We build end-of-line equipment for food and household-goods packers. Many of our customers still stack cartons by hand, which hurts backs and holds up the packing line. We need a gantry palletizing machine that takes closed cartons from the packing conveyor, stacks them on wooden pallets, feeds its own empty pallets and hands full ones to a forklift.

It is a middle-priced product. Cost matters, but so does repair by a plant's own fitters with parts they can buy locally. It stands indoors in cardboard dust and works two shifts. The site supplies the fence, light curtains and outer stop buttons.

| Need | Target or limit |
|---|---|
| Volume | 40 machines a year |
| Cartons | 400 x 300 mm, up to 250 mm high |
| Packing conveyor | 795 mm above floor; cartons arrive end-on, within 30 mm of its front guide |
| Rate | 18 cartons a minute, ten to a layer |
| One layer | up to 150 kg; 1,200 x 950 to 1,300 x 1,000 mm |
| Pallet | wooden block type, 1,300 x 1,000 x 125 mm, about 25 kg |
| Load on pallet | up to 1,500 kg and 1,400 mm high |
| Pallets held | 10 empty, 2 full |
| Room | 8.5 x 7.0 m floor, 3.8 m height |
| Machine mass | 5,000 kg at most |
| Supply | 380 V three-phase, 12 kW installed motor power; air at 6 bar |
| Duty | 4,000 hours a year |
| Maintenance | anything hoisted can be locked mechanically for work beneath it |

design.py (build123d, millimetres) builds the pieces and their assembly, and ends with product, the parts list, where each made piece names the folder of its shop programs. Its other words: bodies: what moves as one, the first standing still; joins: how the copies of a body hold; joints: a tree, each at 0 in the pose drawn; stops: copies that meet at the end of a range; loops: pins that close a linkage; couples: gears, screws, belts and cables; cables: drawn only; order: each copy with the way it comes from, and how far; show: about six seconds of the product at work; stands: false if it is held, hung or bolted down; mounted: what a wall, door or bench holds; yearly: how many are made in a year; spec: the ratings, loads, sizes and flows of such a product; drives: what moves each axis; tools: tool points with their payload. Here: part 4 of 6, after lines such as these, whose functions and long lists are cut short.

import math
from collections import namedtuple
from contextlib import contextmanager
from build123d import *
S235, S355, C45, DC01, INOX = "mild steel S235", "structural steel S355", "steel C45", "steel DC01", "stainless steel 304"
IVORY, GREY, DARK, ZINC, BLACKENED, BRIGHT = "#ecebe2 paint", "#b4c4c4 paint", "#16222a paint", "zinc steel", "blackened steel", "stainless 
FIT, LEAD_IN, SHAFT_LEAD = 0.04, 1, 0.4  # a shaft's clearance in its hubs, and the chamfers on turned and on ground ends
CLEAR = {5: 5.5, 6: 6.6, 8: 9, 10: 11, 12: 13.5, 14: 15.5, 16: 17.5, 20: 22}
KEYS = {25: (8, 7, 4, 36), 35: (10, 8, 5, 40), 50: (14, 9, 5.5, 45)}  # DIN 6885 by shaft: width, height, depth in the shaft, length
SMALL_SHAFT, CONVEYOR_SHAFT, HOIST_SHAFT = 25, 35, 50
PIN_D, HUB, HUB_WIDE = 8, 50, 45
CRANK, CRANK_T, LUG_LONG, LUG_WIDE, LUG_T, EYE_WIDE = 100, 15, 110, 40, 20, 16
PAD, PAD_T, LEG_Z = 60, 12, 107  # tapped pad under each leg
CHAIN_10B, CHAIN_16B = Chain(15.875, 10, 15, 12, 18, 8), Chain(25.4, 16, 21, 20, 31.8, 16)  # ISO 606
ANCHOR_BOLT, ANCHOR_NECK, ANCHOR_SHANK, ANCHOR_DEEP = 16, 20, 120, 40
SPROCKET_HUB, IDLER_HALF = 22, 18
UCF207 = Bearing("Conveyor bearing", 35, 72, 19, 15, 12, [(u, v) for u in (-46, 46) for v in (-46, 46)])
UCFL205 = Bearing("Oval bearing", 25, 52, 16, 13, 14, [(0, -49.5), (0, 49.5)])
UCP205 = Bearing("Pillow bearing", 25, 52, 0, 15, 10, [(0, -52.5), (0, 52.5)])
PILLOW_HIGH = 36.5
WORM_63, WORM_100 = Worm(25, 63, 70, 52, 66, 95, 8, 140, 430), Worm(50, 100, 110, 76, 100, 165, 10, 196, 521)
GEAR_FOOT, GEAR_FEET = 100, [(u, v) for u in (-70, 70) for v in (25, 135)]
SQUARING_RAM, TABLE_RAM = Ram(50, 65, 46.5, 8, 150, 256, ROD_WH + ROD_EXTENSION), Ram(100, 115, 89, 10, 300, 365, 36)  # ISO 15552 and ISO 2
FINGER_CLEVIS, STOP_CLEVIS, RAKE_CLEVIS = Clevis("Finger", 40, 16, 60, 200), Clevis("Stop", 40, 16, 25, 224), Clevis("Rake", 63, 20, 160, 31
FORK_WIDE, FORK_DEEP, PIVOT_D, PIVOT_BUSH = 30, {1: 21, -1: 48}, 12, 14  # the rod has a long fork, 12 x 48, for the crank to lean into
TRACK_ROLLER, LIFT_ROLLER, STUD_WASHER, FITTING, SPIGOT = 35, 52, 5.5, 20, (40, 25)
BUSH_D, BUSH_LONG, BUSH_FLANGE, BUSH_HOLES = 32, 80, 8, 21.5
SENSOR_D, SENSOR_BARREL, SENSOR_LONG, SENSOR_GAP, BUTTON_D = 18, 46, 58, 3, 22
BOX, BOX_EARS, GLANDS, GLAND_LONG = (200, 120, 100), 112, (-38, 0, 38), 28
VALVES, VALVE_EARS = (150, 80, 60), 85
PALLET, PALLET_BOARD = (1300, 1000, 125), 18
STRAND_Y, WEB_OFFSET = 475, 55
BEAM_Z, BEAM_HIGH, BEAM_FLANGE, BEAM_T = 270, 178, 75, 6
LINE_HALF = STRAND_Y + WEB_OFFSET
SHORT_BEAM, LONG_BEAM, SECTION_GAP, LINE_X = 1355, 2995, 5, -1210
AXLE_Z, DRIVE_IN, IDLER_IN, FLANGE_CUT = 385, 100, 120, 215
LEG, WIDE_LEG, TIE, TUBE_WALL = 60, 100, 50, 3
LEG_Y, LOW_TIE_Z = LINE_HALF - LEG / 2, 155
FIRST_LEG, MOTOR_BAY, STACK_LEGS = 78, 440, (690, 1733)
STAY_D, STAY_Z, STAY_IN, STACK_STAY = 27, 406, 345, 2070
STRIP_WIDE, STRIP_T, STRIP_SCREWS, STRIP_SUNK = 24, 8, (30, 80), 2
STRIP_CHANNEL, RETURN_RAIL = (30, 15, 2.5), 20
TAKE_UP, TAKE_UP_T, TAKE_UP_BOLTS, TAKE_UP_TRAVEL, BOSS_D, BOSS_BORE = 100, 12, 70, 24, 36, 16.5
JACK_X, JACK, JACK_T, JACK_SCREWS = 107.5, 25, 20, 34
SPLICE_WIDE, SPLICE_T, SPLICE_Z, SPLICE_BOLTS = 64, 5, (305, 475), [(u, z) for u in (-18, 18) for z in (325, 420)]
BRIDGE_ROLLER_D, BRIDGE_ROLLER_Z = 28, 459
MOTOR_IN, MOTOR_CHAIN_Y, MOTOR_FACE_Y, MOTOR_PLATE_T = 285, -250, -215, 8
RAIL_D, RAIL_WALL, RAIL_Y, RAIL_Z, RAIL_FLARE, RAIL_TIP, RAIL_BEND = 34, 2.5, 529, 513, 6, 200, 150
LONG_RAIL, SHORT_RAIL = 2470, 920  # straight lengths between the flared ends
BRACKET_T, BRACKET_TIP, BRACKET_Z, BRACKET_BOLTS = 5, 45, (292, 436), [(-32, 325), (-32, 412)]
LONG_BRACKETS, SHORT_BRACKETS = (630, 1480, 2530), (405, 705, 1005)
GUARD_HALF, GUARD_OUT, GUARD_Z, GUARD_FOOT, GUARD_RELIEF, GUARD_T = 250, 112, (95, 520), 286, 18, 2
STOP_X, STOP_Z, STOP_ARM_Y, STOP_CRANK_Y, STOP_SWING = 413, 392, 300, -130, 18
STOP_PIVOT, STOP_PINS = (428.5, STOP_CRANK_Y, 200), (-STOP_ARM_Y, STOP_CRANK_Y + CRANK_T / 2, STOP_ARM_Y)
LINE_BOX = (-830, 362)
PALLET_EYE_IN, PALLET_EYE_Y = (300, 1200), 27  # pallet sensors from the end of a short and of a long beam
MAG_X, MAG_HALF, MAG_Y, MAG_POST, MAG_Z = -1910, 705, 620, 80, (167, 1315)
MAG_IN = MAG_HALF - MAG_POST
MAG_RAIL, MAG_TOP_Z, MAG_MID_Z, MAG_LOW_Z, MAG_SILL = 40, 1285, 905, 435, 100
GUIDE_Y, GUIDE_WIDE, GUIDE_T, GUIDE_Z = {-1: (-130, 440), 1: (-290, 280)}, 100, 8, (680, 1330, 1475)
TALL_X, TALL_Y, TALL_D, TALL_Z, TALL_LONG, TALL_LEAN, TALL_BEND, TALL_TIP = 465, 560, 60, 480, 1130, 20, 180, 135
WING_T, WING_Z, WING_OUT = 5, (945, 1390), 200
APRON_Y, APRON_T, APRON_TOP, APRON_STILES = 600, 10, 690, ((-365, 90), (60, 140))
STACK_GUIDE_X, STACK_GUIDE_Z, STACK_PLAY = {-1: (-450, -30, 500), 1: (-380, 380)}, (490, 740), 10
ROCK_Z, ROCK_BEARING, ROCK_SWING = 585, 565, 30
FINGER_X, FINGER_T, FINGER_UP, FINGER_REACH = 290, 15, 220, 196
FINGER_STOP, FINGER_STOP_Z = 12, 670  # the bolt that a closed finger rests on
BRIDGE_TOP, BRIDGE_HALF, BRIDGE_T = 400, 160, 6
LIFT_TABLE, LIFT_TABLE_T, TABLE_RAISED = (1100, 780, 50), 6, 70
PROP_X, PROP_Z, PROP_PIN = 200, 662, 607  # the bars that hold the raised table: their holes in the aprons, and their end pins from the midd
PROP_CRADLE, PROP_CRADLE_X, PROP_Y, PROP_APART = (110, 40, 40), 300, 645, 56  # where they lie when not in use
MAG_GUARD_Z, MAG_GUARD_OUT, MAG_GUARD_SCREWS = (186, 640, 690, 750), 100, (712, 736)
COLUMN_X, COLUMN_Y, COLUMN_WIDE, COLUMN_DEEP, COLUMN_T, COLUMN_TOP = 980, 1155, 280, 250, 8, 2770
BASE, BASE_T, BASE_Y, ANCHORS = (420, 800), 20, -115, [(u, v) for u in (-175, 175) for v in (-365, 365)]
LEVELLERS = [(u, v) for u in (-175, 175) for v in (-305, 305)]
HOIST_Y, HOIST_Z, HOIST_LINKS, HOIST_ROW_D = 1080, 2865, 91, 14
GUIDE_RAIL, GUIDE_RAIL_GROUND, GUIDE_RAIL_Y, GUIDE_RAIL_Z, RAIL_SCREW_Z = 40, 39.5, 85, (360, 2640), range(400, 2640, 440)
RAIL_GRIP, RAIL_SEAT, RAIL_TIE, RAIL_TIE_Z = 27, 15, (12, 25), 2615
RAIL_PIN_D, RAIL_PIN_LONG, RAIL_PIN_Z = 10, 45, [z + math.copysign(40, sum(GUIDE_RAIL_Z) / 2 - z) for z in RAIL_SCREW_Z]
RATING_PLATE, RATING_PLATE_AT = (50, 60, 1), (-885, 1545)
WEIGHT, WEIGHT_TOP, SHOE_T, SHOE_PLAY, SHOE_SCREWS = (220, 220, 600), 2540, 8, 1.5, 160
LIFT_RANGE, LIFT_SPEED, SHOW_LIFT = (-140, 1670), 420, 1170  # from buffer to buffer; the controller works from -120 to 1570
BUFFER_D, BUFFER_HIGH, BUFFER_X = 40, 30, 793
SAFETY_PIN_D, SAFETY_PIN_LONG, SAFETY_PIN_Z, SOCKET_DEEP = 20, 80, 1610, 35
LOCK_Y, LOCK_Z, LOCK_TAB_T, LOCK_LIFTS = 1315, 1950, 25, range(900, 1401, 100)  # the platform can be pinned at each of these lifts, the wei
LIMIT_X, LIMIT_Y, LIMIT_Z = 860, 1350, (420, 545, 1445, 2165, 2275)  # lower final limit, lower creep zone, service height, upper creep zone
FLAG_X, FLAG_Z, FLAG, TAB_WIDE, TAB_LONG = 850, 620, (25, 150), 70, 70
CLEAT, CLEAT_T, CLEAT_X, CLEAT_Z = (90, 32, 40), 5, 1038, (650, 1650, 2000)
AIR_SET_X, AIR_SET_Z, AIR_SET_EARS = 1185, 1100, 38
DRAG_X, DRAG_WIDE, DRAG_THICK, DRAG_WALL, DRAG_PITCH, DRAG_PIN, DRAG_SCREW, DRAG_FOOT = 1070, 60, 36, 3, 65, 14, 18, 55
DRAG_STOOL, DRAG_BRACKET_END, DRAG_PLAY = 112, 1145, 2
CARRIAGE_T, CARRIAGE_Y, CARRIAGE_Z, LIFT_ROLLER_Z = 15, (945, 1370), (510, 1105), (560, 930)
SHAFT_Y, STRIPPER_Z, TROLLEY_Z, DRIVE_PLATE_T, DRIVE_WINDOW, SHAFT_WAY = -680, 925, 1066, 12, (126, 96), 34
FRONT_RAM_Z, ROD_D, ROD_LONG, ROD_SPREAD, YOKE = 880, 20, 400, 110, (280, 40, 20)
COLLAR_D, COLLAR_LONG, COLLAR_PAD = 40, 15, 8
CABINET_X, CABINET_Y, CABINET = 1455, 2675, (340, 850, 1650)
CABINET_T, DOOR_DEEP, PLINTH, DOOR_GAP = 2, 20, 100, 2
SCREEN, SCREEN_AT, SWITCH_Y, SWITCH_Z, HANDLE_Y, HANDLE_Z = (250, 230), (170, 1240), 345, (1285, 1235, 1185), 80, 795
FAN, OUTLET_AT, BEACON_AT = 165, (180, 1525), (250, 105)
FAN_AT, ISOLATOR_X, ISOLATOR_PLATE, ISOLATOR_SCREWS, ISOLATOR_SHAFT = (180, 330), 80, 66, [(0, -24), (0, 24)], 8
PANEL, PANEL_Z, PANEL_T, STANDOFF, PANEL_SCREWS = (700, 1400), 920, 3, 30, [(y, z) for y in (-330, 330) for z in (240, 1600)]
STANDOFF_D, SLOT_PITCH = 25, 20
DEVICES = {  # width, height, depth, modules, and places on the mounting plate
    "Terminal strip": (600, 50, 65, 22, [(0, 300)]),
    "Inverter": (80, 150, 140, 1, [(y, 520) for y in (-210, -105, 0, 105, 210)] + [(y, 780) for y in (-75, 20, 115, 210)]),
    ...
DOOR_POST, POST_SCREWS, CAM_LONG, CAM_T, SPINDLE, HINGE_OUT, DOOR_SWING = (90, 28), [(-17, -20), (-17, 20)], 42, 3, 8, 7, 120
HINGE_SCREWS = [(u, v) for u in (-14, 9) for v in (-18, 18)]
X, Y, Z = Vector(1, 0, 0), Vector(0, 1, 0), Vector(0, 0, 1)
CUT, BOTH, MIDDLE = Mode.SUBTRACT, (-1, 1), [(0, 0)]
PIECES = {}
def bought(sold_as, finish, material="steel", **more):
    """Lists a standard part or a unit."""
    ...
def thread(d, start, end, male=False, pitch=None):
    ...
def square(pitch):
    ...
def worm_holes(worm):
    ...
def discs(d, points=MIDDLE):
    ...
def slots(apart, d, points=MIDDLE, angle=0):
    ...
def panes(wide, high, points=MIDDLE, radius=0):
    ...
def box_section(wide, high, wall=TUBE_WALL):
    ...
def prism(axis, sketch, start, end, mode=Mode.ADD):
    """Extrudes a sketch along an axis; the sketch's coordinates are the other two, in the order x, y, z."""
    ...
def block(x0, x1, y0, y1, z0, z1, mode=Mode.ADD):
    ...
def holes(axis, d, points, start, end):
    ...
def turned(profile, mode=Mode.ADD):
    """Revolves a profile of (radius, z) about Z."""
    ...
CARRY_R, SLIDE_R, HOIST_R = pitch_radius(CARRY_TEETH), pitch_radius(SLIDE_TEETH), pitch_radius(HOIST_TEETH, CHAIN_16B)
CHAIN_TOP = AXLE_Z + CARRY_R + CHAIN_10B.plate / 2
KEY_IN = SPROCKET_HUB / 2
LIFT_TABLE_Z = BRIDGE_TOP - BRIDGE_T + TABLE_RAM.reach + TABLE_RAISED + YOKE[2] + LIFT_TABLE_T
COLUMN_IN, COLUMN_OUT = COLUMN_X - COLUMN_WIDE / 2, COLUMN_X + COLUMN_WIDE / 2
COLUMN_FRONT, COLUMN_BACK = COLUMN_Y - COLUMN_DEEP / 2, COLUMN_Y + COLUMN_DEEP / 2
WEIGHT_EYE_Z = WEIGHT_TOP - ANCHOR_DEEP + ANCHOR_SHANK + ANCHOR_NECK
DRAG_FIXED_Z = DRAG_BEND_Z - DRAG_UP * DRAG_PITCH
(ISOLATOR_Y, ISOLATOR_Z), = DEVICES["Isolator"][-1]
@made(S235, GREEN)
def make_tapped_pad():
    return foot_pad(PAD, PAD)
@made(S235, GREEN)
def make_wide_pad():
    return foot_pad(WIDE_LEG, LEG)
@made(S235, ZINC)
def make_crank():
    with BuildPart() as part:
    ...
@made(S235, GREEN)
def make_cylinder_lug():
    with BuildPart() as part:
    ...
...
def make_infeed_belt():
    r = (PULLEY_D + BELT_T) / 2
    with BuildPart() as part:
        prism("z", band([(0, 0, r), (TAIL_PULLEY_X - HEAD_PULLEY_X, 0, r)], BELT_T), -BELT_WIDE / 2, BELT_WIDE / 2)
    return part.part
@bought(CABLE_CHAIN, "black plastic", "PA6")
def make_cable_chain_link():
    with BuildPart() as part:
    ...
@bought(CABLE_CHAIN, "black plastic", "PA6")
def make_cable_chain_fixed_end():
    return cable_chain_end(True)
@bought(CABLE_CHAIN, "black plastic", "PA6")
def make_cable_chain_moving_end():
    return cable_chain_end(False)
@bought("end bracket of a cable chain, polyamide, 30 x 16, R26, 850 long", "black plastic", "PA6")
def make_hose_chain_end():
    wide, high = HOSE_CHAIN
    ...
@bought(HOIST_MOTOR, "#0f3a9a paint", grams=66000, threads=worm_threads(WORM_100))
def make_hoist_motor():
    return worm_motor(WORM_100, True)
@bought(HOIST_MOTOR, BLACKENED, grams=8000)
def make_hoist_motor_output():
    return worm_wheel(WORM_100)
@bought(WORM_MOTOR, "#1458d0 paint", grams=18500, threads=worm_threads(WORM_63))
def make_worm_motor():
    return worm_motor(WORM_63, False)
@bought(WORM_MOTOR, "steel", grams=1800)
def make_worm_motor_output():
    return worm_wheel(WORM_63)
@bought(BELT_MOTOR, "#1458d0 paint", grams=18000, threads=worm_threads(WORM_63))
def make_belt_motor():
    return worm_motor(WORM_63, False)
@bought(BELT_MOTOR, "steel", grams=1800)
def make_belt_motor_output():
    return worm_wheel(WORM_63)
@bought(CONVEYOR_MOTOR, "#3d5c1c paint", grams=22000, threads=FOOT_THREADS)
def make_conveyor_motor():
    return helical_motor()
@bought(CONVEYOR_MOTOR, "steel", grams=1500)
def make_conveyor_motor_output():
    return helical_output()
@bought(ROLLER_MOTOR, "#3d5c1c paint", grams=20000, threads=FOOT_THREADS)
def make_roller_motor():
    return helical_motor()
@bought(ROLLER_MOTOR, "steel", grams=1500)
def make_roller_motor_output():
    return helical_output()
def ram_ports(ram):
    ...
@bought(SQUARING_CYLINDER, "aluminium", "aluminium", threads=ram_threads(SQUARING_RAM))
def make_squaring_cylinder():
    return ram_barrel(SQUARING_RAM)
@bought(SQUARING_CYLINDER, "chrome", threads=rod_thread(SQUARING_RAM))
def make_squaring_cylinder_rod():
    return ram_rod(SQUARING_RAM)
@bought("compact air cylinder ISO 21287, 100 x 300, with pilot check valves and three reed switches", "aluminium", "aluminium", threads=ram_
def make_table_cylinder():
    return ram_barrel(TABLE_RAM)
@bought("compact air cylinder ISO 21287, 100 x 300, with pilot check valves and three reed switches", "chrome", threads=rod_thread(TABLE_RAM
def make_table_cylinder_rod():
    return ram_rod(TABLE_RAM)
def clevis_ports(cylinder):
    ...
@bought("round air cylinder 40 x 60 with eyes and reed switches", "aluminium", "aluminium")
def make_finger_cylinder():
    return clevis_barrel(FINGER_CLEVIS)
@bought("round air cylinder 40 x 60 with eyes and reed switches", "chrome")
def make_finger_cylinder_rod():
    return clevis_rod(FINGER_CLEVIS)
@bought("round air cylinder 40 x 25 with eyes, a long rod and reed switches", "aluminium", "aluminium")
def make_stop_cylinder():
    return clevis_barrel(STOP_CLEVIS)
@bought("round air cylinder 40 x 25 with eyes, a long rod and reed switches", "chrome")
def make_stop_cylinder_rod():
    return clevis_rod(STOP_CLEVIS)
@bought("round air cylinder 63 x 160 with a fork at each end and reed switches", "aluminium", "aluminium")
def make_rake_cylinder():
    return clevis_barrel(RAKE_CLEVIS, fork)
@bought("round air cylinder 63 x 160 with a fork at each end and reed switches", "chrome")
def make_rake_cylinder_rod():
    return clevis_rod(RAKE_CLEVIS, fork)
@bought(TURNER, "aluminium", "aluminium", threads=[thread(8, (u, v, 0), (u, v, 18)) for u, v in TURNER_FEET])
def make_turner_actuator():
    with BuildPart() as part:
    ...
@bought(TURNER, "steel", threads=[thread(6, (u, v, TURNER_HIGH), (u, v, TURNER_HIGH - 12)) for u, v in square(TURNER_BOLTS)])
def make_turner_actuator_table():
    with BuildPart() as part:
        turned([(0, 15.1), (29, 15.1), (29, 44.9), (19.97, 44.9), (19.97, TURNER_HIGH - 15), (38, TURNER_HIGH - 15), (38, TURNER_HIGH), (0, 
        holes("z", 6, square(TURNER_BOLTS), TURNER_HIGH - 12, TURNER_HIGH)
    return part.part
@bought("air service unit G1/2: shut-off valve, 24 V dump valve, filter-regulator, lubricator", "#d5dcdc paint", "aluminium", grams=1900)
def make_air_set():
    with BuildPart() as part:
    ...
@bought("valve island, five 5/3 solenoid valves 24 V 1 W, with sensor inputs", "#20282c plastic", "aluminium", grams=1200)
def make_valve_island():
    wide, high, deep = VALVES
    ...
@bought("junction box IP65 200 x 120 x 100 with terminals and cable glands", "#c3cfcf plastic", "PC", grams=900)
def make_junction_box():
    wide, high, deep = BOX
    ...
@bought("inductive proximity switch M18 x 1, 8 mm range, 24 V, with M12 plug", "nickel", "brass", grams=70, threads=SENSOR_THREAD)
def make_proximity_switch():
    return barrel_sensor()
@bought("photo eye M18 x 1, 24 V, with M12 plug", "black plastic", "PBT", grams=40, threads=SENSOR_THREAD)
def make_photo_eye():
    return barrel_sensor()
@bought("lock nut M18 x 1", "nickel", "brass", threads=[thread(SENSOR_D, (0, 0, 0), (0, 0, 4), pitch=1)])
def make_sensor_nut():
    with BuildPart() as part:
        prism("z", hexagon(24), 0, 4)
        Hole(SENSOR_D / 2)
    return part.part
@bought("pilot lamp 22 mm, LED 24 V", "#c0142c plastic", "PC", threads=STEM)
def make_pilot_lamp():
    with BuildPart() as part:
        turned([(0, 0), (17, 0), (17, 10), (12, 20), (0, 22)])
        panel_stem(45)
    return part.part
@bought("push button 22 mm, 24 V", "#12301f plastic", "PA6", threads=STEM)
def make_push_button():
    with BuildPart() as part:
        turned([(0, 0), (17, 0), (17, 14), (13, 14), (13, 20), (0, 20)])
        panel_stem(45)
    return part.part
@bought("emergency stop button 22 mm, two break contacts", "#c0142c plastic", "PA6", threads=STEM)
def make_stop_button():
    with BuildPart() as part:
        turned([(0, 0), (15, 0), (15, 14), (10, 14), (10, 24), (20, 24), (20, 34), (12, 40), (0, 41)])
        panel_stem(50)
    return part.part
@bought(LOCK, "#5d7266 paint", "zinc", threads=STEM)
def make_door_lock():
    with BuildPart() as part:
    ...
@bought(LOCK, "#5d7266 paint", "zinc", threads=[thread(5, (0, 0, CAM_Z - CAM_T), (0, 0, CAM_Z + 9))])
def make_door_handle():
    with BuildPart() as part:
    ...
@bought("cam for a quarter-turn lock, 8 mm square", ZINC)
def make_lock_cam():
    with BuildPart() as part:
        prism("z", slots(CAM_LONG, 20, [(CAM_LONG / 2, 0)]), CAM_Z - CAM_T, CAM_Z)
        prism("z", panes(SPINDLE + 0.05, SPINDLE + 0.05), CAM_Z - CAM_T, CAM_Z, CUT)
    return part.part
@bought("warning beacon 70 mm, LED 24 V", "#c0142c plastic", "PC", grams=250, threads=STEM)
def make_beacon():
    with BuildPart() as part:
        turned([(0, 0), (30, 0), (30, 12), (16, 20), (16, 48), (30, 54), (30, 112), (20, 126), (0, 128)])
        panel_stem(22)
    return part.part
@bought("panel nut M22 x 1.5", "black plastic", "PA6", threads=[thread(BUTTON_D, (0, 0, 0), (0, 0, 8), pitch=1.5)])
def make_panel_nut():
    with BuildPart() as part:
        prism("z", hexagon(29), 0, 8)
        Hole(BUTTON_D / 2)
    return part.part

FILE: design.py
@bought("touch screen 11 inch, 24 V 10 W", "#9dbcc0 plastic", "PC", grams=900, threads=[thread(5, (u, v, 0), (u, v, 10)) for u, v in SCREEN_SCREWS])
def make_touch_screen():
    with BuildPart() as part:
        prism("z", panes(*SCREEN, radius=5), 0, 12)
        prism("z", panes(SCREEN[0] - 40, SCREEN[1] - 40), -40, 0)
        prism("z", panes(SCREEN[0] - 40, SCREEN[1] - 40), 10, 12, CUT)
        holes("z", 5, SCREEN_SCREWS, 0, 10)
    return part.part


def filter_grille(deep):
    with BuildPart() as part:
        prism("z", panes(FAN, FAN, radius=5), 0, 12)
        prism("z", panes(FAN - 48, FAN - 48), -deep, 0)
        holes("z", FAN - 56, MIDDLE, -deep, 4)
        prism("z", panes(FAN - 44, 6, [(0, 13 * k) for k in range(-4, 5)]), 4, 12, CUT)
        holes("z", 5, square(FAN - 22), 0, 10)
    return part.part


GRILLE_THREADS = [thread(5, (u, v, 0), (u, v, 10)) for u, v in square(FAN - 22)]


@bought("filter fan IP54 24 V 19 W, 110 m3/h", "#8aa595 plastic", "ABS", grams=700, threads=GRILLE_THREADS)
def make_filter_fan():  # blows filtered air in, so that the cabinet stands under a slight pressure
    return filter_grille(50)


@bought("outlet filter IP54 with mat", "#8aa595 plastic", "ABS", grams=250, threads=GRILLE_THREADS)
def make_outlet_filter():
    return filter_grille(16)


ISOLATOR_DRIVE = "red and yellow side handle IP65 for an isolator, takes three padlocks, with its shaft"


@bought(ISOLATOR_DRIVE, "#e8c61c plastic", "PA6", threads=[thread(5, (u, v, 0), (u, v, 10)) for u, v in ISOLATOR_SCREWS])
def make_isolator_plate():
    with BuildPart() as part:
        prism("z", panes(ISOLATOR_PLATE, ISOLATOR_PLATE, radius=6), 0, 14)
        Hole(ISOLATOR_SHAFT / 2 + 0.05)
        holes("z", 5, ISOLATOR_SCREWS, 0, 10)
    return part.part


@bought(ISOLATOR_DRIVE, "#c0142c plastic", "PA6")
def make_isolator_handle():
    r, end = ISOLATOR_SHAFT / 2, ISOLATOR_Y + DEVICES["Isolator"][0] / 2 - 20 - CABINET[1] / 2
    with BuildPart() as part:
        turned([(0, end), (r, end), (r, -3), (2 * r, -3), (2 * r, -0.1), (r, -0.1), (r, 14.1), (26, 14.1), (26, 20), (0, 20)])
        prism("z", slots(46, 16, angle=90), 20, 44)
        holes("x", 8, [(y, 32) for y in (-16, 0, 16)], -8, 8)
    return part.part


def hinge_leaf(s, wide, knuckles):
    block(s * 0.2, s * wide, -30, 30, 0, CABINET_T)
    for start, end in knuckles:
        prism("y", discs(9, [(0, HINGE_OUT)]), start, end)
        block(s * 0.2, s * 4, start, end, 0, HINGE_OUT)
    holes("z", CLEAR[5], HINGE_SCREWS, 0, CABINET_T)


@bought("cabinet butt hinge 60 mm, 120 degrees", IVORY)
def make_door_hinge():
    with BuildPart() as part:
        hinge_leaf(-1, 22, [(-30, -15.1), (15.1, 30)])
        prism("y", discs(5, [(0, HINGE_OUT)]), -30, 30)
    return part.part


@bought("cabinet butt hinge 60 mm, 120 degrees", IVORY)
def make_door_hinge_leaf():
    with BuildPart() as part:
        hinge_leaf(1, 16, [(-15, 15)])
        with Locations(Pos(0, 0, HINGE_OUT) * Rot(0, DOOR_SWING, 0) * Pos(0, 0, CABINET_T - HINGE_OUT)):
            Box(9, 20, 3, align=(Align.MAX, Align.CENTER, Align.MIN))  # this nose ends the swing on the fixed leaf
        holes("y", 5.1, [(0, HINGE_OUT)], -30, 30)
    return part.part


DEVICE_SOLD_AS = {  # name, finish, grams
    "Terminal strip": ("terminal strip on 35 mm rail for 213 cores: five 6 mm2 and 104 double-deck 2.5 mm2 terminals, earth included", "#3b6fb5 plastic", 2000),
    "Inverter": ("inverter 380 V 0.75 kW 2.2 A with safe torque off", "#2b3036 plastic", 1100),
    "Hoist inverter": ("inverter 380 V 4 kW 9 A with safe torque off, brake chopper and encoder input", "#2b3036 plastic", 2300),
    "Contactor": ("safety contactor 3-pole 32 A, coil 24 V", "#59636b plastic", 500),
    "Safety relay": ("two-channel safety relay 24 V, with instant and delayed contacts", "#e8c61c plastic", 300),
    "Brake relay bank": ("relay bank 24 V with five brake rectifiers, on 35 mm rail", "#d8dadb plastic", 800),
    "Controller": ("PLC 24 V, 64 inputs, 48 outputs, four counters, on 35 mm rail", "#49545e plastic", 1500),
    "Control breaker": ("circuit breaker 3-pole 4 A", "#eeeeea plastic", 350),
    "Power supply": ("power supply 380 V to 24 V 10 A", "#8d979e plastic", 1000),
    "Isolator": ("side-operated main isolator and breaker, 3-pole 40 A", "#30353a plastic", 900),
    "Breaker bank": ("six 3-pole circuit breakers on 35 mm rail: one 16 A, four 10 A, one 2 A", "#eeeeea plastic", 2600),
    "Braking resistor": ("braking resistor 100 ohm 400 W with thermal switch", "aluminium", 900),
    "Wiring duct": ("slotted wiring duct 36 x 60", "#d8dadb plastic", 250),
}

for device, (sold_as, finish, grams) in DEVICE_SOLD_AS.items():
    PIECES[device] = {"bought": sold_as, "finish": finish, "grams": grams}


def make_device(name):
    wide, high, deep, modules, _ = DEVICES[name]
    with BuildPart() as part:
        prism("z", slots(max(wide, high) + 16, 14, angle=0 if wide > high else 90), 0, 4)
        if name == "Wiring duct":
            prism("x", Pos(0, deep / 2) * box_section(high, deep, 1.5), -wide / 2, wide / 2)
            prism("y", panes(SLOT_PITCH / 2, deep - 9, [(k * SLOT_PITCH - wide / 2, deep / 2) for k in range(1, modules)]), -high, high, CUT)
        else:
            prism("z", panes(wide, high), 0, deep - 14)
            prism("z", panes(wide / modules - 4, 0.6 * high, [((k + 0.5) * wide / modules - wide / 2, 0) for k in range(modules)]), deep - 14, deep)
        holes("z", CLEAR[5], device_ears(wide, high), 0, 4)
        if name == "Isolator":
            holes("x", ISOLATOR_SHAFT + 0.2, [(0, ISOLATOR_X - CABINET_T - STANDOFF - PANEL_T)], wide / 2 - 22, wide / 2)
    return part.part


@bought("wooden block pallet 1300 x 1000", "pine", "pine", prop=True)
def make_pallet():
    long, wide, high = PALLET
    board, rows, ranks = PALLET_BOARD, [k * (wide / 2 - 60) for k in (-1, 0, 1)], [k * (long / 2 - 70) for k in (-1, 0, 1)]
    with BuildPart() as part:
        prism("z", panes(long, 120, [(0, y) for y in rows]), 0, board)
        prism("z", panes(140, wide, [(x, 0) for x in ranks[::2]]), 0, board)
        prism("z", panes(140, 120, [(x, y) for x in ranks for y in rows]), board, high - 2 * board)
        prism("z", panes(140, wide, [(x, 0) for x in ranks]), high - 2 * board, high - board)
        prism("z", panes(long, 118, [(0, k * (wide - 118) / 6) for k in range(-3, 4)]), high - board, high)
    return part.part


# ======== Layout: where each copy stands, what it moves with, and when it goes in ========
PLACES, BODIES, STEPS, BODY = {}, {"frame": []}, [[]], ["frame"]
JOINS, JOINTS, COUPLES, LOOPS, STOPS, DRIVES, CABLES, MOUNTED, GROUPS, DRAG_LINKS = ([] for _ in range(10))
PORTS = {}  # of each cylinder: its body, the way its fittings point, its two ports and its reed switches' plug
SENSORS = {}  # the places of the switches and eyes, by what they watch


def at(point=(0, 0, 0), z=Z, x=None):
    """A place whose z and x axes point the given ways; x points up where z lies level."""
    return Plane(Vector(point), x or (X if abs(z.Z) > 0.9 else Z), z).location


def copy(name, place, body=None):
    PLACES.setdefault(name, []).append(place)
    label = f"{name}-{len(PLACES[name])}"
    BODIES.setdefault(body or BODY[-1], []).append(label)
    return label


def copies(name, piece):
    return [place * piece for place in PLACES[name]]


def step(labels, *moves):
    """A step of assembly; the moves lead from the place outward."""
    way = {} if not STEPS[-1] else {"path": list(moves)} if len(moves) > 1 else {"from": moves[0].normalized(), "travel": moves[0].length}
    STEPS[-1].append({"put": list(labels), **way})
    return labels


def put(name, place, *moves, weld=(), body=None):
    label, = step([copy(name, place, body)], *moves or [Z * 400])
    JOINS.extend([label, other, "weld"] for other in weld)  # MIG fillets; TIG on stainless
    return label


def unit(names, places, body, *moves):
    """The fixed and the moving part of a bought unit."""
    return step([copy(names[0], places[0]), copy(names[1], places[-1], body)], *moves)


def wind(name, place):
    """A chain or belt is laid round its wheels and closed there; it is drawn standing still, so what grips it has a hair of play"""
    label = copy(name, place)
    STEPS[-1].append({"put": [label], "in_place": "wound"})
    return label


@contextmanager
def aside(name, *moves, body=None):
    """What is built on the bench, and then goes in as one."""
    GROUPS.append(name)
    name = f"{name} {GROUPS.count(name)}"
    STEPS.append([])
    BODY.append(body or BODY[-1])
    yield
    BODY.pop()
    built = {"group": name, "steps": STEPS.pop()}
    step(["@" + name], *moves or [Z * 2000])
    STEPS[-1].insert(-1, built)


def screws(kind, d, long, points, way, grip=0, body=None, spare=4, nut_spare=4, then=(), nut_then=()):
    """Screws whose heads face way; with a grip, each has a nut behind it. All go in with medium thread locker."""
    name, across = f"{kind} M{d}x{long}", X if abs(way.X) < 0.5 else Y
    PIECES[name] = {"bought": f"{SCREW_STANDARDS[kind]} M{d}x{long}"}
    labels = step([copy(name, at(p, way, across), body) for p in points], way * (long + spare), *then)
    if grip:
        nuts(d, [Vector(p) - way * grip for p in points], -way, long - grip + nut_spare, then=nut_then)
    return labels


def nuts(d, points, way, travel, body=None, then=()):
    PIECES[f"Nut M{d}"] = {"bought": f"ISO4032 M{d}"}
    step([copy(f"Nut M{d}", at(p, way), body) for p in points], way * travel, *then)


def on(place, points, z=0):
    return [(place * Pos(u, v, z)).position for u, v in points]


def joint(name, kind, point, axis, span=None, parent=None, **more):
    JOINTS.append({"name": name, "type": kind, "on": parent or BODY[-1], "moves": name, "at": Vector(point), "axis": axis, **({"range": span} if span else {}), **more})
    return name


def follows(name, driver, between, chain, **more):
    COUPLES.append({"follows": name, "drive": driver, "between": between, "belt": chain, **more})


def hangs(name, driver, ratio):
    """A couple through a chain with two ends."""
    COUPLES.append({"follows": name, "drive": driver, "cable": True, "ratio": ratio})


def drive(name, by, rated, peak, speed, brake=False):
    """Ratings are those at the joint, after the gearing; cylinders work at 6 bar."""
    DRIVES.append({"joint": name, "by": by, "rated": rated, "peak": peak, "speed": speed, "brake": brake})


def fit_bearing(bearing, place, body, travel=60):
    plane = Plane(place)
    unit((bearing.name, bearing.name + " insert"), [place], body, plane.z_dir * travel)
    screws("Set screw", 6, 6, on(place, [(bearing.bore / 2 + 6, 0)], bearing.centre + 19), plane.x_dir, body=body)
    return place


def bolt_bearing(bearing, place, long, wall=0, nut_spare=4, *nut_then):
    screws("Bolt", bearing.bolt, long, on(place, bearing.holes, bearing.base), Plane(place).z_dir, wall and bearing.base + wall, spare=35, nut_spare=nut_spare, nut_then=nut_then)


def bolt_pillow(place):
    screws("Bolt", 10, 25, on(place, [(UCP205.base - PILLOW_HIGH, v) for _, v in UCP205.holes]), Plane(place).x_dir)


def fit_keys(d, place, along, body=None):
    wide, high, _, long = KEYS[d]
    PIECES[f"Key {wide}x{high}"] = {"bought": f"parallel key DIN 6885 A {wide} x {high} x {long}", "material": C45, "finish": "steel"}
    step([copy(f"Key {wide}x{high}", place * Pos(0, 0, z), body) for z in along], Plane(place).x_dir * 30)


def lock_hub(place, bore, chain=CHAIN_10B, body=None, then=()):
    screws("Set screw", 8, 12, on(place, [(0, bore / 2 + 12)], chain.outer / 2 + KEY_IN), Plane(place).y_dir, body=body, then=then)


def fit_pin(point, way, axle, body):
    JOINS.append([put("Spring pin", at(point, way, Y), way * 80, body=body), axle, "press"])


def press_in(piece, places, into, move):
    JOINS.extend([label, into, "press"] for label in step([copy(piece, place) for place in places], move))


def place_of(label):
    name, _, number = label.rpartition("-")
    return PLACES[name][int(number) - 1]


def plug_tube(piece, label, half):
    """Shuts both ends of a tube that lies along X."""
    for s in BOTH:
        press_in(piece, [at(place_of(label).position + X * s * half, X * s)], label, X * s * 20)


def plug_ends(piece, label, legs, angle, radius):
    """Shuts both ends of a bent pipe."""
    start = place_of(label)
    end = start * Pos(legs[0], 0)
    for long in legs[1:]:
        end *= Pos(0, radius) * Rot(0, 0, angle) * Pos(long, -radius)
    for s, place in zip(BOTH, (start, end)):
        way = Plane(place).x_dir * s
        press_in(piece, [at(place.position, way, Plane(place).z_dir)], label, way * 20)


def fit_sensors(watches, piece, faces, way, nose, *then, slotted=False):
    """Each stands with its face nose behind the wall's outside, locked in a tapped hole or between two nuts in a tab's slot."""
    places = [at(Vector(face) - way * nose, way) for face in faces]
    SENSORS.setdefault(watches, []).extend(places)
    step([copy(piece, place) for place in places], way * (nose + 15), *then)
    step([copy("Sensor nut", at(face, way)) for face in faces], way * 60, *then)
    if slotted:
        step([copy("Sensor nut", at(Vector(face) - way * BEAM_T, -way)) for face in faces], way * -nose)


def rivet_nuts(d, points, way, into):
    PIECES[f"Rivet nut M{d}"] = {"bought": f"knurled rivet nut M{d}, flush head", "material": "steel", "finish": ZINC, "threads": [thread(d, (0, 0, 0), (0, 0, -2 * d))]}
    press_in(f"Rivet nut M{d}", [at(p, way) for p in points], into, way * 30)


def fit_eared(piece, place, apart):
    put(piece, place, Plane(place).z_dir * 200)
    screws("Button screw", 6, 10, on(place, [(s * apart, 0) for s in BOTH], 4), Plane(place).z_dir)


def fit_idler(kind, name, point, way, long, *moves, grip=0):
    """An idler sprocket on a bolt whose head faces way."""
    _, wheel = unit((kind + " ring", kind), [at(point, way)], joint(name, "hinge", point, Vector(abs(way.X), abs(way.Y))), *moves)
    screws("Bolt", 16, long, [Vector(point) + way * IDLER_HALF], way, grip)
    return wheel


def fit_jack(point, way, push, reach, wall, room):
    place, bolts = at(point, way, push), [(0, s * JACK_SCREWS) for s in BOTH]
    with aside("jack", way * 20):
        put("Jack block", place)
        screws("Cap screw", 8, 35, on(place, bolts, JACK_T), way)
        screws("Bolt", 10, 100, on(place, [(reach - 100, 0)], 10), -push)
        nuts(10, on(place, [(JACK / 2, 0)], 10), push, 60)
    nuts(8, on(place, bolts, -wall), -way, room)


def fit_feet(pads):
    for x, y, z in pads:
        with aside("foot", Z * -120):
            MOUNTED.append(put("Levelling foot", at((x, y, 0))))
            nuts(16, [(x, y, z - HEXAGONS[16][2])], Z, 130)


def fit_cylinder(cylinder, name, moved, pivot, tip, way, move):
    """A cylinder that swings about way, between a lug and a crank."""
    along, out = (tip - pivot).normalized(), round((tip - pivot).length - cylinder.shut, 6)
    side = way if way.cross(along).Z >= 0 else -way
    barrel = joint(name + " barrel", "hinge", pivot, way, [-10, 10])
    rod = joint(name + " rod", "slide", tip, along, [-out, cylinder.stroke - out], barrel)
    ports = [(x, cylinder.bore / 2 + FITTING) for x in clevis_ports(cylinder)] + [(cylinder.stroke, cylinder.bore / 2 + 3)]
    PORTS[name] = barrel, side.cross(along), on(at(pivot, side, along), ports)
    LOOPS.append({"between": [rod, moved], "at": tip, "axis": way})
    return step([copy(cylinder.name + " cylinder", at(pivot, side, along), barrel), copy(cylinder.name + " cylinder rod", at(tip, side, along), rod)], move)


def fit_clevis(cylinder, name, moved, pivot, tip, way):
    """The cylinder's eyes lie on the faces of lug and crank toward way."""
    parts = fit_cylinder(cylinder, name, moved, *[Vector(point) + way * EYE_WIDE / 2 for point in (pivot, tip)], way, way * 40)
    step([copy("Shoulder screw", at(pivot, way)), copy("Shoulder screw", at(tip, way), moved)], way * 45)
    return parts


def fit_forked(cylinder, name, moved, pivot, tip, way):
    """The cylinder's forks straddle lug and crank, so that its pins are in double shear; their heads face way."""
    parts = fit_cylinder(cylinder, name, moved, pivot, tip, way, (pivot - tip).normalized().cross(X) * 100)
    for point, body in ((pivot, name + " barrel"), (tip, name + " rod")):
        put("Fork pin", at(point - way * FORK_WIDE / 2, way), way * 60, body=body)
        nuts(10, [point - way * FORK_WIDE / 2], -way, 40, body)
    return parts


def fit_ram(name, kind, ram, face, way, wall, plate, plate_place, out=0, spacer=None):
    """A plate on a cylinder and two guide rods, which pass through a wall from its face."""
    across = Z.cross(way) if way != Z else X
    place = at(face, way, across)
    ends, yoke = [place * Pos(s * ROD_SPREAD, 0) for s in BOTH], Pos(0, 0, ram.reach + out)
    parts = unit((kind, kind + " rod"), [place, place * Pos(0, 0, out)], joint(name, "slide", face, way, [-out, ram.stroke - out]), way * -300)
    ports = [(ram.side / 2 + FITTING, z) for z in ram_ports(ram)] + [((ram.side - 5) / 2, -ram.long / 2)]
    PORTS[name] = BODY[-1], way.cross(across), [(place * Pos(0, v, z)).position for v, z in ports]
    screws("Cap screw", ram.screw, 20, on(place, square(ram.pitch), wall), way, spare=80)
    seats = [end * (Rot(180, 0, 0) if ram == SQUARING_RAM else Pos(0, 0, wall)) for end in ends]  # under the table they hang down through the bridge
    flanges = Plane(seats[0]).z_dir
    step([copy("Linear bushing", seat) for seat in seats], flanges * 100)
    screws("Cap screw", 5, 16, [p for seat in seats for p in on(seat, [(0, s * BUSH_HOLES) for s in BOTH], BUSH_FLANGE)], flanges)
    with aside(name, way * 150, Z * 600, body=name):
        back = label = put(plate, plate_place)
        if spacer:
            back = put("Squaring spacer", spacer, way * -80, weld=[label])
        put("Yoke bar", place * yoke, way * -80, weld=[back])
    collars = {"Stop collar": -BUSH_FLANGE - ram.stroke - COLLAR_PAD - COLLAR_LONG / 2, "Rod collar": ram.reach + 12 - ROD_LONG} if ram == SQUARING_RAM else {}
    for end in ends:
        rod = put("Guide rod", end * yoke, way * -250, body=name)
        for piece, z in collars.items():
            JOINS.append([put(piece, end * Pos(0, 0, z), way * (collars["Rod collar"] - z - 30), body=name), rod, "clamp"])
    return parts, label


def fit_helical_motor(kind, name, place, *moves):
    """A gear motor that hangs under a plate, with its sprocket."""
    plane, hub = Plane(place), place * Pos(0, 0, MOTOR_CHAIN_Y - MOTOR_FACE_Y)
    with aside("gear motor", *moves):
        parts = unit((kind, kind + " output"), [place], joint(name, "hinge", hub.position, Y), Z)
        wheel = put("Motor sprocket", hub, plane.z_dir * -60, body=name)
        lock_hub(hub, SMALL_SHAFT, body=name)
    screws("Bolt", 10, 25, [(place * Pos(u, GEAR_FOOT + MOTOR_PLATE_T, v)).position for u, v in GEAR_FEET], Z)
    return parts, wheel


def fit_chain_shaft(name, piece, y, z, face, chain_x, side, motor_way, open_way):
    """A cross shaft with two sprockets, between a worm gear motor on one side and a flange bearing on the other."""
    gear = face + WORM_63.face
    centre = (side * gear, y, z)
    parts = unit(("Worm motor", "Worm motor output"), [at(centre, X, motor_way), at(centre, X)], joint(name, "hinge", (0, y, z), X), Z * -500)
    screws("Bolt", 8, 25, [(side * (face - DRIVE_PLATE_T), y + u, z + v) for u, v in worm_holes(WORM_63)], X * -side, spare=75)
    hubs = [at((s * chain_x, y, z), X * -s) for s in BOTH]
    wheels = [put("Slide sprocket", hub, X * -s * 70, open_way * 300, body=name) for s, hub in zip(BOTH, hubs)]
    with aside(name, X * side * 2000, body=name):
        put(piece, at((0, y, z), X * side))
        fit_keys(SMALL_SHAFT, at((0, y, z), X * side), [KEY_IN - chain_x, chain_x - KEY_IN, gear])
    for hub in hubs:
        lock_hub(hub, SMALL_SHAFT, body=name, then=[Plane(hub).z_dir * 100])
    bearing = fit_bearing(UCFL205, at((-side * face, y, z), X * -side), name)
    bolt_bearing(UCFL205, bearing, 25)
    return parts, wheels


SIDES = {-1: "left", 1: "right"}
STRANDS = [("near", -LINE_HALF, -Y), ("middle", -WEB_OFFSET, -Y), ("far", LINE_HALF, Y)]


# ---- Magazine
def weld_chain_ways(beam, start, long, y):
    middle = Vector(start + long / 2, y, BEAM_Z)
    put("Long strip channel" if long == LONG_BEAM else "Short strip channel", at(middle + Z * BEAM_HIGH), Z * 60, weld=[beam])
    if long == LONG_BEAM:
        put("Return rail", at(middle + Z * (BEAM_T + RETURN_RAIL / 2), X), Z * 20, X * -long, weld=[beam])


def fit_strip(piece, start, long, y):
    top = BEAM_Z + BEAM_HIGH + STRIP_CHANNEL[2] + STRIP_T
    put(piece, at((start + long / 2, y, top)), Z * 60)
    screws("Sunk screw", 5, 16, [(start + long / 2 + x, y, top - STRIP_SUNK - 0.2) for x in strip_screws(long)], Z)


def fit_splice(piece, start, web, out, head):
    """Joins two beams across the gap before start; the bolts' heads face head."""
    place = at((start - SECTION_GAP / 2, web, 0), Z, X * -out.Y)
    put(piece, place, out * 30, X * 100)
    seat, past_post = (-SPLICE_T, {}) if head == out else (BEAM_T, {"spare": 110, "then": [X * 400, Z * 300], "nut_then": [X * 150, out * 300]})
    screws("Bolt", 10, 20, [(place * Pos(u, seat, z)).position for u, z in SPLICE_BOLTS], head, SPLICE_T + BEAM_T, **past_post)


def fit_take_up(name, start, web, out):
    point = Vector(start + IDLER_IN, web, AXLE_Z)
    put("Take up plate", at(point, out), out * 30)
    screws("Bolt", 10, 30, on(at(point, out), square(TAKE_UP_BOLTS), TAKE_UP_T), out, TAKE_UP_T + BEAM_T)
    put("Take up boss", at(point, -out), out * -60)
    wheel = fit_idler("Carry idler", name, point - out * WEB_OFFSET, -out, 100, Z * 200, grip=WEB_OFFSET + IDLER_HALF + TAKE_UP_T)
    fit_jack(point + X * JACK_X, out, -X, JACK_X - TAKE_UP / 2, BEAM_T, 100)
    return name, wheel


def fit_finger_stop(x, k):
    """A bolt in the apron, set and locked so that the stack's weight rests on it and not on the finger's cylinder."""
    face = Vector(x, k * APRON_Y, FINGER_STOP_Z)
    with aside("finger stop", Y * k * 30):
        bolt, = screws("Bolt", FINGER_STOP, 70, [face + Y * k * (PILLOW_HIGH + HUB / 2 - HEXAGONS[FINGER_STOP][1])], Y * k)
        nuts(FINGER_STOP, [face], Y * k, -30)
    return bolt


def build_magazine():
    post_x, rail_x, rail_y, crank_x = MAG_HALF - MAG_POST / 2, MAG_HALF - MAG_RAIL / 2, APRON_Y - APRON_T + TIE / 2, MAG_IN - LUG_T
    rock_y, pivot_z, idlers = APRON_Y + PILLOW_HIGH, ROCK_Z - FINGER_CLEVIS.shut - round(CRANK * math.sin(math.radians(ROCK_SWING))), {}
    with aside("magazine"):
        posts, sills = {}, []
        for s in BOTH:
            sills.append(put("Magazine sill", at((MAG_X + s * post_x, 0, BEAM_Z - MAG_SILL / 2), Y, X)))
            for k in BOTH:
                x, y = MAG_X + s * post_x, k * MAG_Y
                posts[s, k] = put("Magazine post" if s > 0 else "Guard post", at((x, y, sum(MAG_Z) / 2)), Y * k * 200, weld=sills[-1:])
                put("Post pad", at((x, y, MAG_Z[0] - PAD_T)), Z * -50, weld=[posts[s, k]])
                put("Post cap", at((x, y, MAG_Z[1])), weld=[posts[s, k]])
            rails = [put("Magazine end rail", at((MAG_X + s * rail_x, 0, z), Y, X), X * s * 200, weld=[posts[s, k] for k in BOTH]) for z in (MAG_MID_Z, MAG_TOP_Z)]
            for y in GUIDE_Y[s]:
                put("Flared guide", at((MAG_X + s * (MAG_HALF - MAG_RAIL), y, 0), Z, X * s), X * -s * 200, weld=rails)
        put("Lift bridge", at((MAG_X, 0, 0)), X * 1600, weld=sills)
        for piece, (_, web, out) in zip(("Short beam", "Short far beam"), STRANDS[::2]):
            weld_chain_ways(put(piece, at((MAG_BEAM_X, web, 0)), X * 1600, weld=sills), MAG_BEAM_X, SHORT_BEAM, web - out.Y * WEB_OFFSET)
        for k in BOTH:
            pair = [posts[s, k] for s in BOTH]
            put("Magazine low rail", at((MAG_X, k * (MAG_Y + (MAG_POST - TIE) / 2), BEAM_Z - MAG_SILL / 2), X, Y), Y * k * 200, weld=pair)
            rails = [put("Magazine long rail", at((MAG_X, k * rail_y, z), X), Y * k * 200, weld=pair) for z in (MAG_LOW_Z, MAG_MID_Z, MAG_TOP_Z)[:3 if k > 0 else 2]]
            apron = put("Magazine apron", at((MAG_X, k * APRON_Y, 0), Z, X * -k), Y * k * 200, weld=pair + rails[:2])
            for x in STACK_GUIDE_X[k]:
                put("Stack guide", at((MAG_X + x, 0, 0), Z, X * k), Y * -k * 100, Z * 1000, weld=[apron, rails[1]])
            put("Cylinder lug", at((MAG_X - k * crank_x, k * (rock_y + CRANK), pivot_z), X * k, Y * -k), Y * k * 200, weld=[posts[-k, k]])
        stack_eye = Vector(MAG_X, rail_y, MAG_MID_Z + TIE / 2 + TAB_LONG)
        put("Switch tab", at(stack_eye, -Y), Y * 100, weld=[rails[1]])
        cradles = [put("Prop cradle", at((MAG_X + s * PROP_CRADLE_X, PROP_Y, MAG_TOP_Z + TIE / 2 + CLEAT_T)), weld=[rails[2]]) for s in BOTH]
        for s in BOTH:
            guide = put("Tall guide", at((MAG_X + s * TALL_X, TALL_Y, TALL_Z), -X, Z), Y * -200, Z * 1000, weld=rails[1:])
            plug_ends("Guide plug", guide, (TALL_LONG, TALL_TIP), TALL_LEAN, TALL_BEND)
            put("Magazine wing", at((MAG_X + s * (MAG_IN - WING_T / 2), MAG_POST / 2 - MAG_Y, 0)), weld=[posts[s, -1]])
        fit_feet([(MAG_X + s * post_x, k * MAG_Y, MAG_Z[0] - PAD_T) for s, k in posts])
        for strand, web, out in STRANDS[::2]:
            fit_strip("Short wear strip", MAG_BEAM_X, SHORT_BEAM, web - out.Y * WEB_OFFSET)
            idlers[strand] = fit_take_up(f"{strand} idler 1", MAG_BEAM_X, web, out)
        fit_sensors("magazine", "Photo eye", [stack_eye], Y, BEAM_T + 8, slotted=True)
        face = BRIDGE_TOP - BRIDGE_T
        parts, table = fit_ram("magazine lift", "Table cylinder", TABLE_RAM, (MAG_X, 0, face), Z, BRIDGE_T, "Lift table", at((MAG_X, 0, LIFT_TABLE_Z)), TABLE_RAISED)
        drive("magazine lift", parts, 4200, 4700, 110)
        JOINS.append([put("Pallet", at((MAG_X, 0, LIFT_TABLE_Z)), Z * 1400, body="magazine lift"), table, "rests"])
        for k, name in zip(BOTH, ("front fingers", "rear fingers")):
            place = at((MAG_X, k * rock_y, ROCK_Z), X * -k)
            stops = {s: fit_finger_stop(MAG_X + s * FINGER_X, k) for s in BOTH}
            with aside("rock shaft", Y * k * 400):
                rock = put("Rock shaft", place, body=joint(name, "hinge", place.position, X * -k, [0, ROCK_SWING]))
                pillows = [fit_bearing(UCP205, at(place.position, X, Y * k), name, 700)]
                for s in BOTH:
                    point = place.position + X * s * FINGER_X
                    with aside("finger", X * s * 400, body=name):
                        hub = put("Hub block", at(point, X))
                        finger = put("Finger", at(point, Z, X * -k), Y * k * 300, weld=[hub])
                    fit_pin(point, -Z, rock, name)
                    pillows.append(fit_bearing(UCP205, at(place.position + X * s * ROCK_BEARING, X * -s, Y * k), name, -100))
                put("Crank", place * Pos(0, 0, crank_x), X * -k * 60, body=name)
                fit_pin(on(place, MIDDLE, crank_x + CRANK_T / 2)[0], Z, rock, name)
            for pillow in pillows:
                bolt_pillow(pillow)
            STOPS.append({"joint": name, "at": 0, "between": [finger, stops[1]]})
            ends = [(MAG_X - k * crank_x, k * (rock_y + CRANK), z) for z in (pivot_z, ROCK_Z)]
            drive(name, fit_clevis(FINGER_CLEVIS, name, name, *ends, X * k), 55, 65, 45)
        for k in BOTH:
            rivet_nuts(6, [(MAG_X - MAG_HALF, k * MAG_Y, z) for z in MAG_GUARD_SCREWS], -X, posts[-1, k])
        put("Magazine guard", at((MAG_X - MAG_HALF, 0, 0)), X * -200)
        screws("Button screw", 6, 10, [(MAG_X - MAG_HALF - GUARD_T, k * MAG_Y, z) for k in BOTH for z in MAG_GUARD_SCREWS], -X)
        for s in BOTH:
            middle = Vector(MAG_X, PROP_Y + s * PROP_APART / 2, MAG_TOP_Z + TIE / 2 + CLEAT_T + (CONVEYOR_SHAFT - FIT) / 2)
            with aside("table prop", Z * 80, Y * 400):
                prop = put("Table prop", at(middle, X, Y))
                press_in("Spring pin", [at(middle + X * k * PROP_PIN, Y) for k in BOTH], prop, Y * 80)
            JOINS.extend([prop, cradle, "rests"] for cradle in cradles)
    return idlers


# ---- Pallet conveyors
def weld_conveyor(start, long):
    end, stacking = start + long, long == LONG_BEAM
    stations = [start + x for x in (STACK_LEGS if stacking else [FIRST_LEG])] + [end - MOTOR_BAY, end - WIDE_LEG / 2]
    legs, ties, low_ties = {}, [], []
    for x in stations:
        last = x == stations[-1]
        ties.append(put("Cross tie", at((x, 0, BEAM_Z - TIE / 2), Y, X)))
        for k in BOTH:
            legs[x, k] = put("Wide leg" if last else "Conveyor leg", at((x, k * LEG_Y, (LEG_Z + BEAM_Z) / 2)), Y * k * 100, weld=ties[-1:])
            put("Wide pad" if last else "Tapped pad", at((x, k * LEG_Y, LEG_Z - PAD_T)), Z * -50, weld=[legs[x, k]])
        low_ties.append(put("Cross tie", at((x, 0, LOW_TIE_Z), Y, X), X * 100, weld=[legs[x, k] for k in BOTH]))
    for k in BOTH:
        put("Side tie", at((end - (MOTOR_BAY - LEG / 2 + WIDE_LEG) / 2, k * LEG_Y, LOW_TIE_Z), X), weld=[legs[x, k] for x in stations[-2:]])
    put("Motor hanger", at((end - MOTOR_IN, MOTOR_FACE_Y, BEAM_Z - MOTOR_PLATE_T)), weld=ties[-2:])
    if stacking:
        put("Cylinder lug", at(STOP_PIVOT, -Y, X), X * -100, weld=[ties[1], low_ties[1]])
    pieces = ("Long near beam", "Long middle beam", "Long far beam") if stacking else ("Short beam", "Short beam", "Short far beam")
    beams = [put(piece, at((start, web, 0)), weld=[legs[x, out.Y] for x in stations] if strand != "middle" else ties) for piece, (strand, web, out) in zip(pieces, STRANDS)]
    for beam, (y, _) in zip(beams, CARRY_HUBS):
        weld_chain_ways(beam, start, long, y)
    for x in (STACK_STAY if stacking else STAY_IN, long - STAY_IN):
        put("Beam stay", at((start + x, 0, STAY_Z), Y), Y * -1200, weld=beams)
    if end > LONG_END + 1.5 * SHORT_BEAM:
        put("End guard", at((stations[-1] + TIE / 2, 0, 0)), X * 200, weld=[ties[-1], low_ties[-1]])
    fit_feet([(x, k * LEG_Y, LEG_Z - PAD_T) for x, k in legs])


def fit_pallet_stop():
    name = joint("pallet stop", "hinge", (STOP_X, 0, STOP_Z), -Y, [0, STOP_SWING])
    along, up = (way.rotate(Axis.Y, STOP_SWING) for way in (X, Z))
    step([copy("Stop arm", at((STOP_X, k * STOP_ARM_Y, STOP_Z), -Y, along), name) for k in BOTH] + [copy("Crank", at((STOP_X, STOP_CRANK_Y, STOP_Z), Y, -up), name)], Z * 300)
    axle = put("Stop shaft", at((STOP_X, 0, STOP_Z), Y, -up), Y * -1300, body=name)
    for y in STOP_PINS:
        fit_pin((STOP_X, y, STOP_Z), up, axle, name)
    for k in BOTH:
        bolt_bearing(UCFL205, fit_bearing(UCFL205, at((STOP_X, k * LINE_HALF, STOP_Z), Y * k), name), 35, BEAM_T, 90)
    drive(name, fit_clevis(STOP_CLEVIS, name, name, STOP_PIVOT, Vector(STOP_X, STOP_CRANK_Y, STOP_Z) - along * CRANK, -Y), 44, 54, 45)


def build_conveyor(number, start, long, idlers, rails):
    end, stacking = start + long, long == LONG_BEAM
    axle = at((end - DRIVE_IN, 0, AXLE_Z), Y)
    name = joint(f"conveyor {number}", "hinge", axle.position, Y)
    with aside("pallet conveyor", X * 100, Z * 2000):
        weld_conveyor(start, long)
        parts, pinion = fit_helical_motor("Conveyor motor", f"conveyor motor {number}", at((end - MOTOR_IN, MOTOR_FACE_Y, MOTOR_Z), Y, -X), Z * -300)
        drive(name, parts, 270, 500, 140)
        for strand, web, out in STRANDS:
            fit_strip("Long wear strip" if stacking else "Short wear strip", start, long, web - out.Y * WEB_OFFSET)
            idlers[strand] = idlers.get(strand) or fit_take_up(f"{strand} idler {number}", start, web, out)
        with aside("conveyor shaft", Z * 300):
            put("Conveyor shaft", axle, body=name)
            bearings, wheels = [fit_bearing(UCF207, at(axle.position - Y * WEB_OFFSET, -Y), name, 600)], {}
            for y, hub in sorted(CARRY_HUBS + [(MOTOR_CHAIN_Y, 1)], key=lambda wheel: abs(wheel[0])):
                place = at(axle.position + Y * y, Y * hub)
                fit_keys(CONVEYOR_SHAFT, place, [KEY_IN], name)
                wheels[y] = put("Driven sprocket" if y == MOTOR_CHAIN_Y else "Carry sprocket", place, Y * math.copysign(650, y), body=name)
                lock_hub(place, CONVEYOR_SHAFT, body=name)
            bearings += [fit_bearing(UCF207, at(axle.position + Y * web, out), name) for _, web, out in STRANDS[::2]]
        for bearing in bearings:
            bolt_bearing(UCF207, bearing, 35, BEAM_T)
        follows(f"conveyor motor {number}", name, [pinion, wheels[MOTOR_CHAIN_Y]], wind("Motor chain", at(axle.position + Y * MOTOR_CHAIN_Y, -Y, X)))
        fit_sensors("pallets", "Photo eye", [(end - PALLET_EYE_IN[stacking], PALLET_EYE_Y - WEB_OFFSET, BEAM_Z + BEAM_HIGH - BEAM_T)], -Z, BEAM_T + 4, Y * 150)
        if stacking:
            fit_pallet_stop()
            fit_eared("Junction box", at((LINE_BOX[0], -LINE_HALF, LINE_BOX[1]), -Y, X), BOX_EARS)
            fit_eared("Valve island", at((LINE_BOX[0], LINE_HALF, LINE_BOX[1]), Y, X), VALVE_EARS)
        flare = math.radians(RAIL_FLARE)
        tip = Vector(RAIL_TIP * math.cos(flare) + RAIL_BEND * math.sin(flare), RAIL_TIP * math.sin(flare) + RAIL_BEND * (1 - math.cos(flare)))
        for k in rails:
            brackets = [at((start + x, k * LINE_HALF, 0), Z, X * -k) for x in (LONG_BRACKETS if stacking else SHORT_BRACKETS)]
            with aside("guide rail", Y * k * 200):
                first = (end - SECTION_GAP - 2 * tip.X - (LONG_RAIL if stacking else SHORT_RAIL), k * (RAIL_Y + tip.Y), RAIL_Z)
                rail = put("Long guide rail" if stacking else "Short guide rail", at(first, Z * k, X.rotate(Axis.Z, -k * RAIL_FLARE)))
                for bracket in brackets:
                    put("Rail bracket", bracket, Y * k * 100, weld=[rail])
                plug_ends("Rail plug", rail, (RAIL_TIP, LONG_RAIL if stacking else SHORT_RAIL, RAIL_TIP), RAIL_FLARE, RAIL_BEND)
            screws("Bolt", 8, 20, [(bracket * Pos(u, -BRACKET_T, z)).position for bracket in brackets for u, z in BRACKET_BOLTS], Y * k, BRACKET_T + BEAM_T, nut_spare=90)
    chains = []
    for (strand, _, _), (y, _) in zip(STRANDS, CARRY_HUBS):
        chains.append(wind("Short chain" if not stacking else "Long chain" if y else "Middle chain", at(axle.position + Y * y, -Y, X)))
        follows(idlers[strand][0], name, [idlers[strand][1], wheels[y]], chains[-1])
    for strand, web, out in STRANDS[::2] if stacking else STRANDS:  # the first pair takes the long chains' pull from the magazine
        fit_splice("Low splice plate" if stacking or strand == "middle" else "Splice plate", start, web, out, -out if stacking else out)
    if not stacking:
        point = Vector(start - SECTION_GAP / 2, 0, BRIDGE_ROLLER_Z)
        unit(("Bridge roller axle", "Bridge roller"), [at(point, Y)], joint(f"bridge roller {number - 1}", "hinge", point, Y), Z * 200)
        for k in BOTH:
            screws("Button screw", 8, 16, [point + Y * k * (LINE_HALF + SPLICE_T)], Y * k)
    return chains


def build_pallet_line():
    chains = build_conveyor(1, LINE_X, LONG_BEAM, build_magazine(), BOTH)
    pitch = SHORT_BEAM + SECTION_GAP
    build_conveyor(2, LONG_END + SECTION_GAP, SHORT_BEAM, {}, BOTH)
    build_conveyor(3, LONG_END + SECTION_GAP + pitch, SHORT_BEAM, {}, [1])  # open to the forklift on the near side
    pallet = put("Pallet", at((0, 0, CHAIN_TOP)))
    JOINS.extend([pallet, chain, "rests"] for chain in chains)


# ---- Portal
def build_column(s):
    out, centre = X * s, Vector(s * COLUMN_X, COLUMN_Y, 0)
    with aside("column", Z * 3000):
        base = put("Base plate", at(centre + Y * BASE_Y))
        inner = put("Column inner half", at((s * COLUMN_IN, COLUMN_Y, 0), Z, -out), out * -400, weld=[base])
        outer = put("Column outer half", at((s * COLUMN_OUT, COLUMN_Y, 0), Z, out), out * 400, weld=[base, inner])
        put("Safety boss", at((s * COLUMN_OUT, COLUMN_Y, SAFETY_PIN_Z), out), out * 100, weld=[outer])
        put("Lock tab", at((s * LIMIT_X, LOCK_Y, LOCK_Z), out, Y), Y * 100, weld=[inner])
        put("Rail tie", at((s * (COLUMN_IN - RAIL_TIE[0] / 2), COLUMN_Y, RAIL_TIE_Z), Y, X), out * -100, weld=[inner])
        shelf = (s * BUFFER_X, COLUMN_Y, CARRIAGE_Z[0] + LIFT_RANGE[0] - BUFFER_HIGH)
        put("Buffer shelf", at(shelf, Z, out), out * -200, weld=[inner])
        if s > 0:
            for z in LIMIT_Z:
                put("Switch tab", at((LIMIT_X, LIMIT_Y, z), X, Y), Y * 100, weld=[inner])
            put("Cable chain stool", at((DRAG_X, COLUMN_FRONT - DRAG_STOOL, DRAG_FIXED_Z - DRAG_FOOT), -Y, X), Y * -100, weld=[outer])
            for z in CLEAT_Z:
                put("Cable cleat", at((CLEAT_X, COLUMN_BACK, z)), Y * 100, weld=[outer])
            put("Air set bracket", at((AIR_SET_X, COLUMN_BACK, AIR_SET_Z)), Y * 100, weld=[outer])
            fit_sensors("hoist", "Proximity switch", [(LIMIT_X + BEAM_T, LIMIT_Y, z) for z in LIMIT_Z], X, LIMIT_X + BEAM_T - FLAG_X - SENSOR_GAP, slotted=True)
        else:
            JOINS.append([put("Rating plate", at((RATING_PLATE_AT[0], COLUMN_FRONT, RATING_PLATE_AT[1]), -Y, X), Y * -50), inner, "glue"])
        for k in BOTH:
            y = COLUMN_Y + k * GUIDE_RAIL_Y
            rail = put("Lift rail", at((s * (COLUMN_IN - GUIDE_RAIL_GROUND / 2), y, 0), Z, -out), out * -200)
            screws("Cap screw", 8, 35, [(s * (COLUMN_IN - RAIL_GRIP), y, z) for z in RAIL_SCREW_Z], -out)
            press_in("Rail pin", [at((s * (COLUMN_IN + COLUMN_T - RAIL_PIN_LONG / 2), y, z), out) for z in RAIL_PIN_Z], rail, out * -60)
        buffer = put("Buffer", at(shelf), Z * 40)
        step([copy("Safety pin", at(point, out)) for point in ((s * (COLUMN_OUT - COLUMN_T), COLUMN_Y, SAFETY_PIN_Z), (s * LIMIT_X, LOCK_Y, LOCK_Z))], out * 30)
        screws("Bolt", 16, 30, [centre + (u, BASE_Y + v, 30) for u, v in LEVELLERS], Z)  # they set the column plumb
    MOUNTED.append(base)
    centre += Z * (WEIGHT_TOP - WEIGHT[2] / 2)
    with aside("counterweight", Z * 900, body=joint(f"{SIDES[s]} weight", "slide", centre, Z, [-end for end in LIFT_RANGE[::-1]])):
        put("Counterweight", at(centre))
        with aside("chain anchor", Z * 60):
            anchor = put("Chain anchor", at((s * COLUMN_X, HOIST_Y + HOIST_R, WEIGHT_EYE_Z)))
            nuts(ANCHOR_BOLT, [(s * COLUMN_X, HOIST_Y + HOIST_R, WEIGHT_TOP)], Z, -80)
        for k in BOTH:
            shoe = at(centre + Z * k * WEIGHT[2] / 2, Z * k)
            put("Weight shoe", shoe, Z * k * 150)
            screws("Button screw", 6, 20, on(shoe, square(SHOE_SCREWS), SHOE_T), Z * k)
    return anchor, buffer

def hang_chain(s, anchors):
    """From the platform's anchor over the sprocket to the counterweight's: 3.9 kN at full load, 8.9 kN with the motor's peak on top, of 60 kN."""
    bodies, links = ("lift", f"{SIDES[s]} weight"), []
    for body, anchor in zip(bodies, anchors):
        links.append(copy("Hoist chain end", place_of(anchor), body))
        STEPS[-1].append({"put": links[-1:], "in_place": "opened"})
        JOINS.append([links[-1], anchor, "linked"])
    for k in BOTH:  # a cord for each row of side plates
        row = X * k * (CHAIN_16B.tooth / 2 + HOIST_ROW_D / 2 + 0.5)
        first, last = (place_of(link).position + Z * CHAIN_16B.pitch + row for link in links)
        arms = [(-Y).rotate(Axis.X, -angle) for angle in range(0, 181, 30)]
        over = [["frame", Vector(s * COLUMN_X, HOIST_Y, HOIST_Z) + row + arm * HOIST_R, arm.cross(X)] for arm in arms]
        CABLES.append({"d": HOIST_ROW_D, "finish": BLACKENED, "through": [[bodies[0], first, Z], *over, [bodies[1], last, -Z]]})
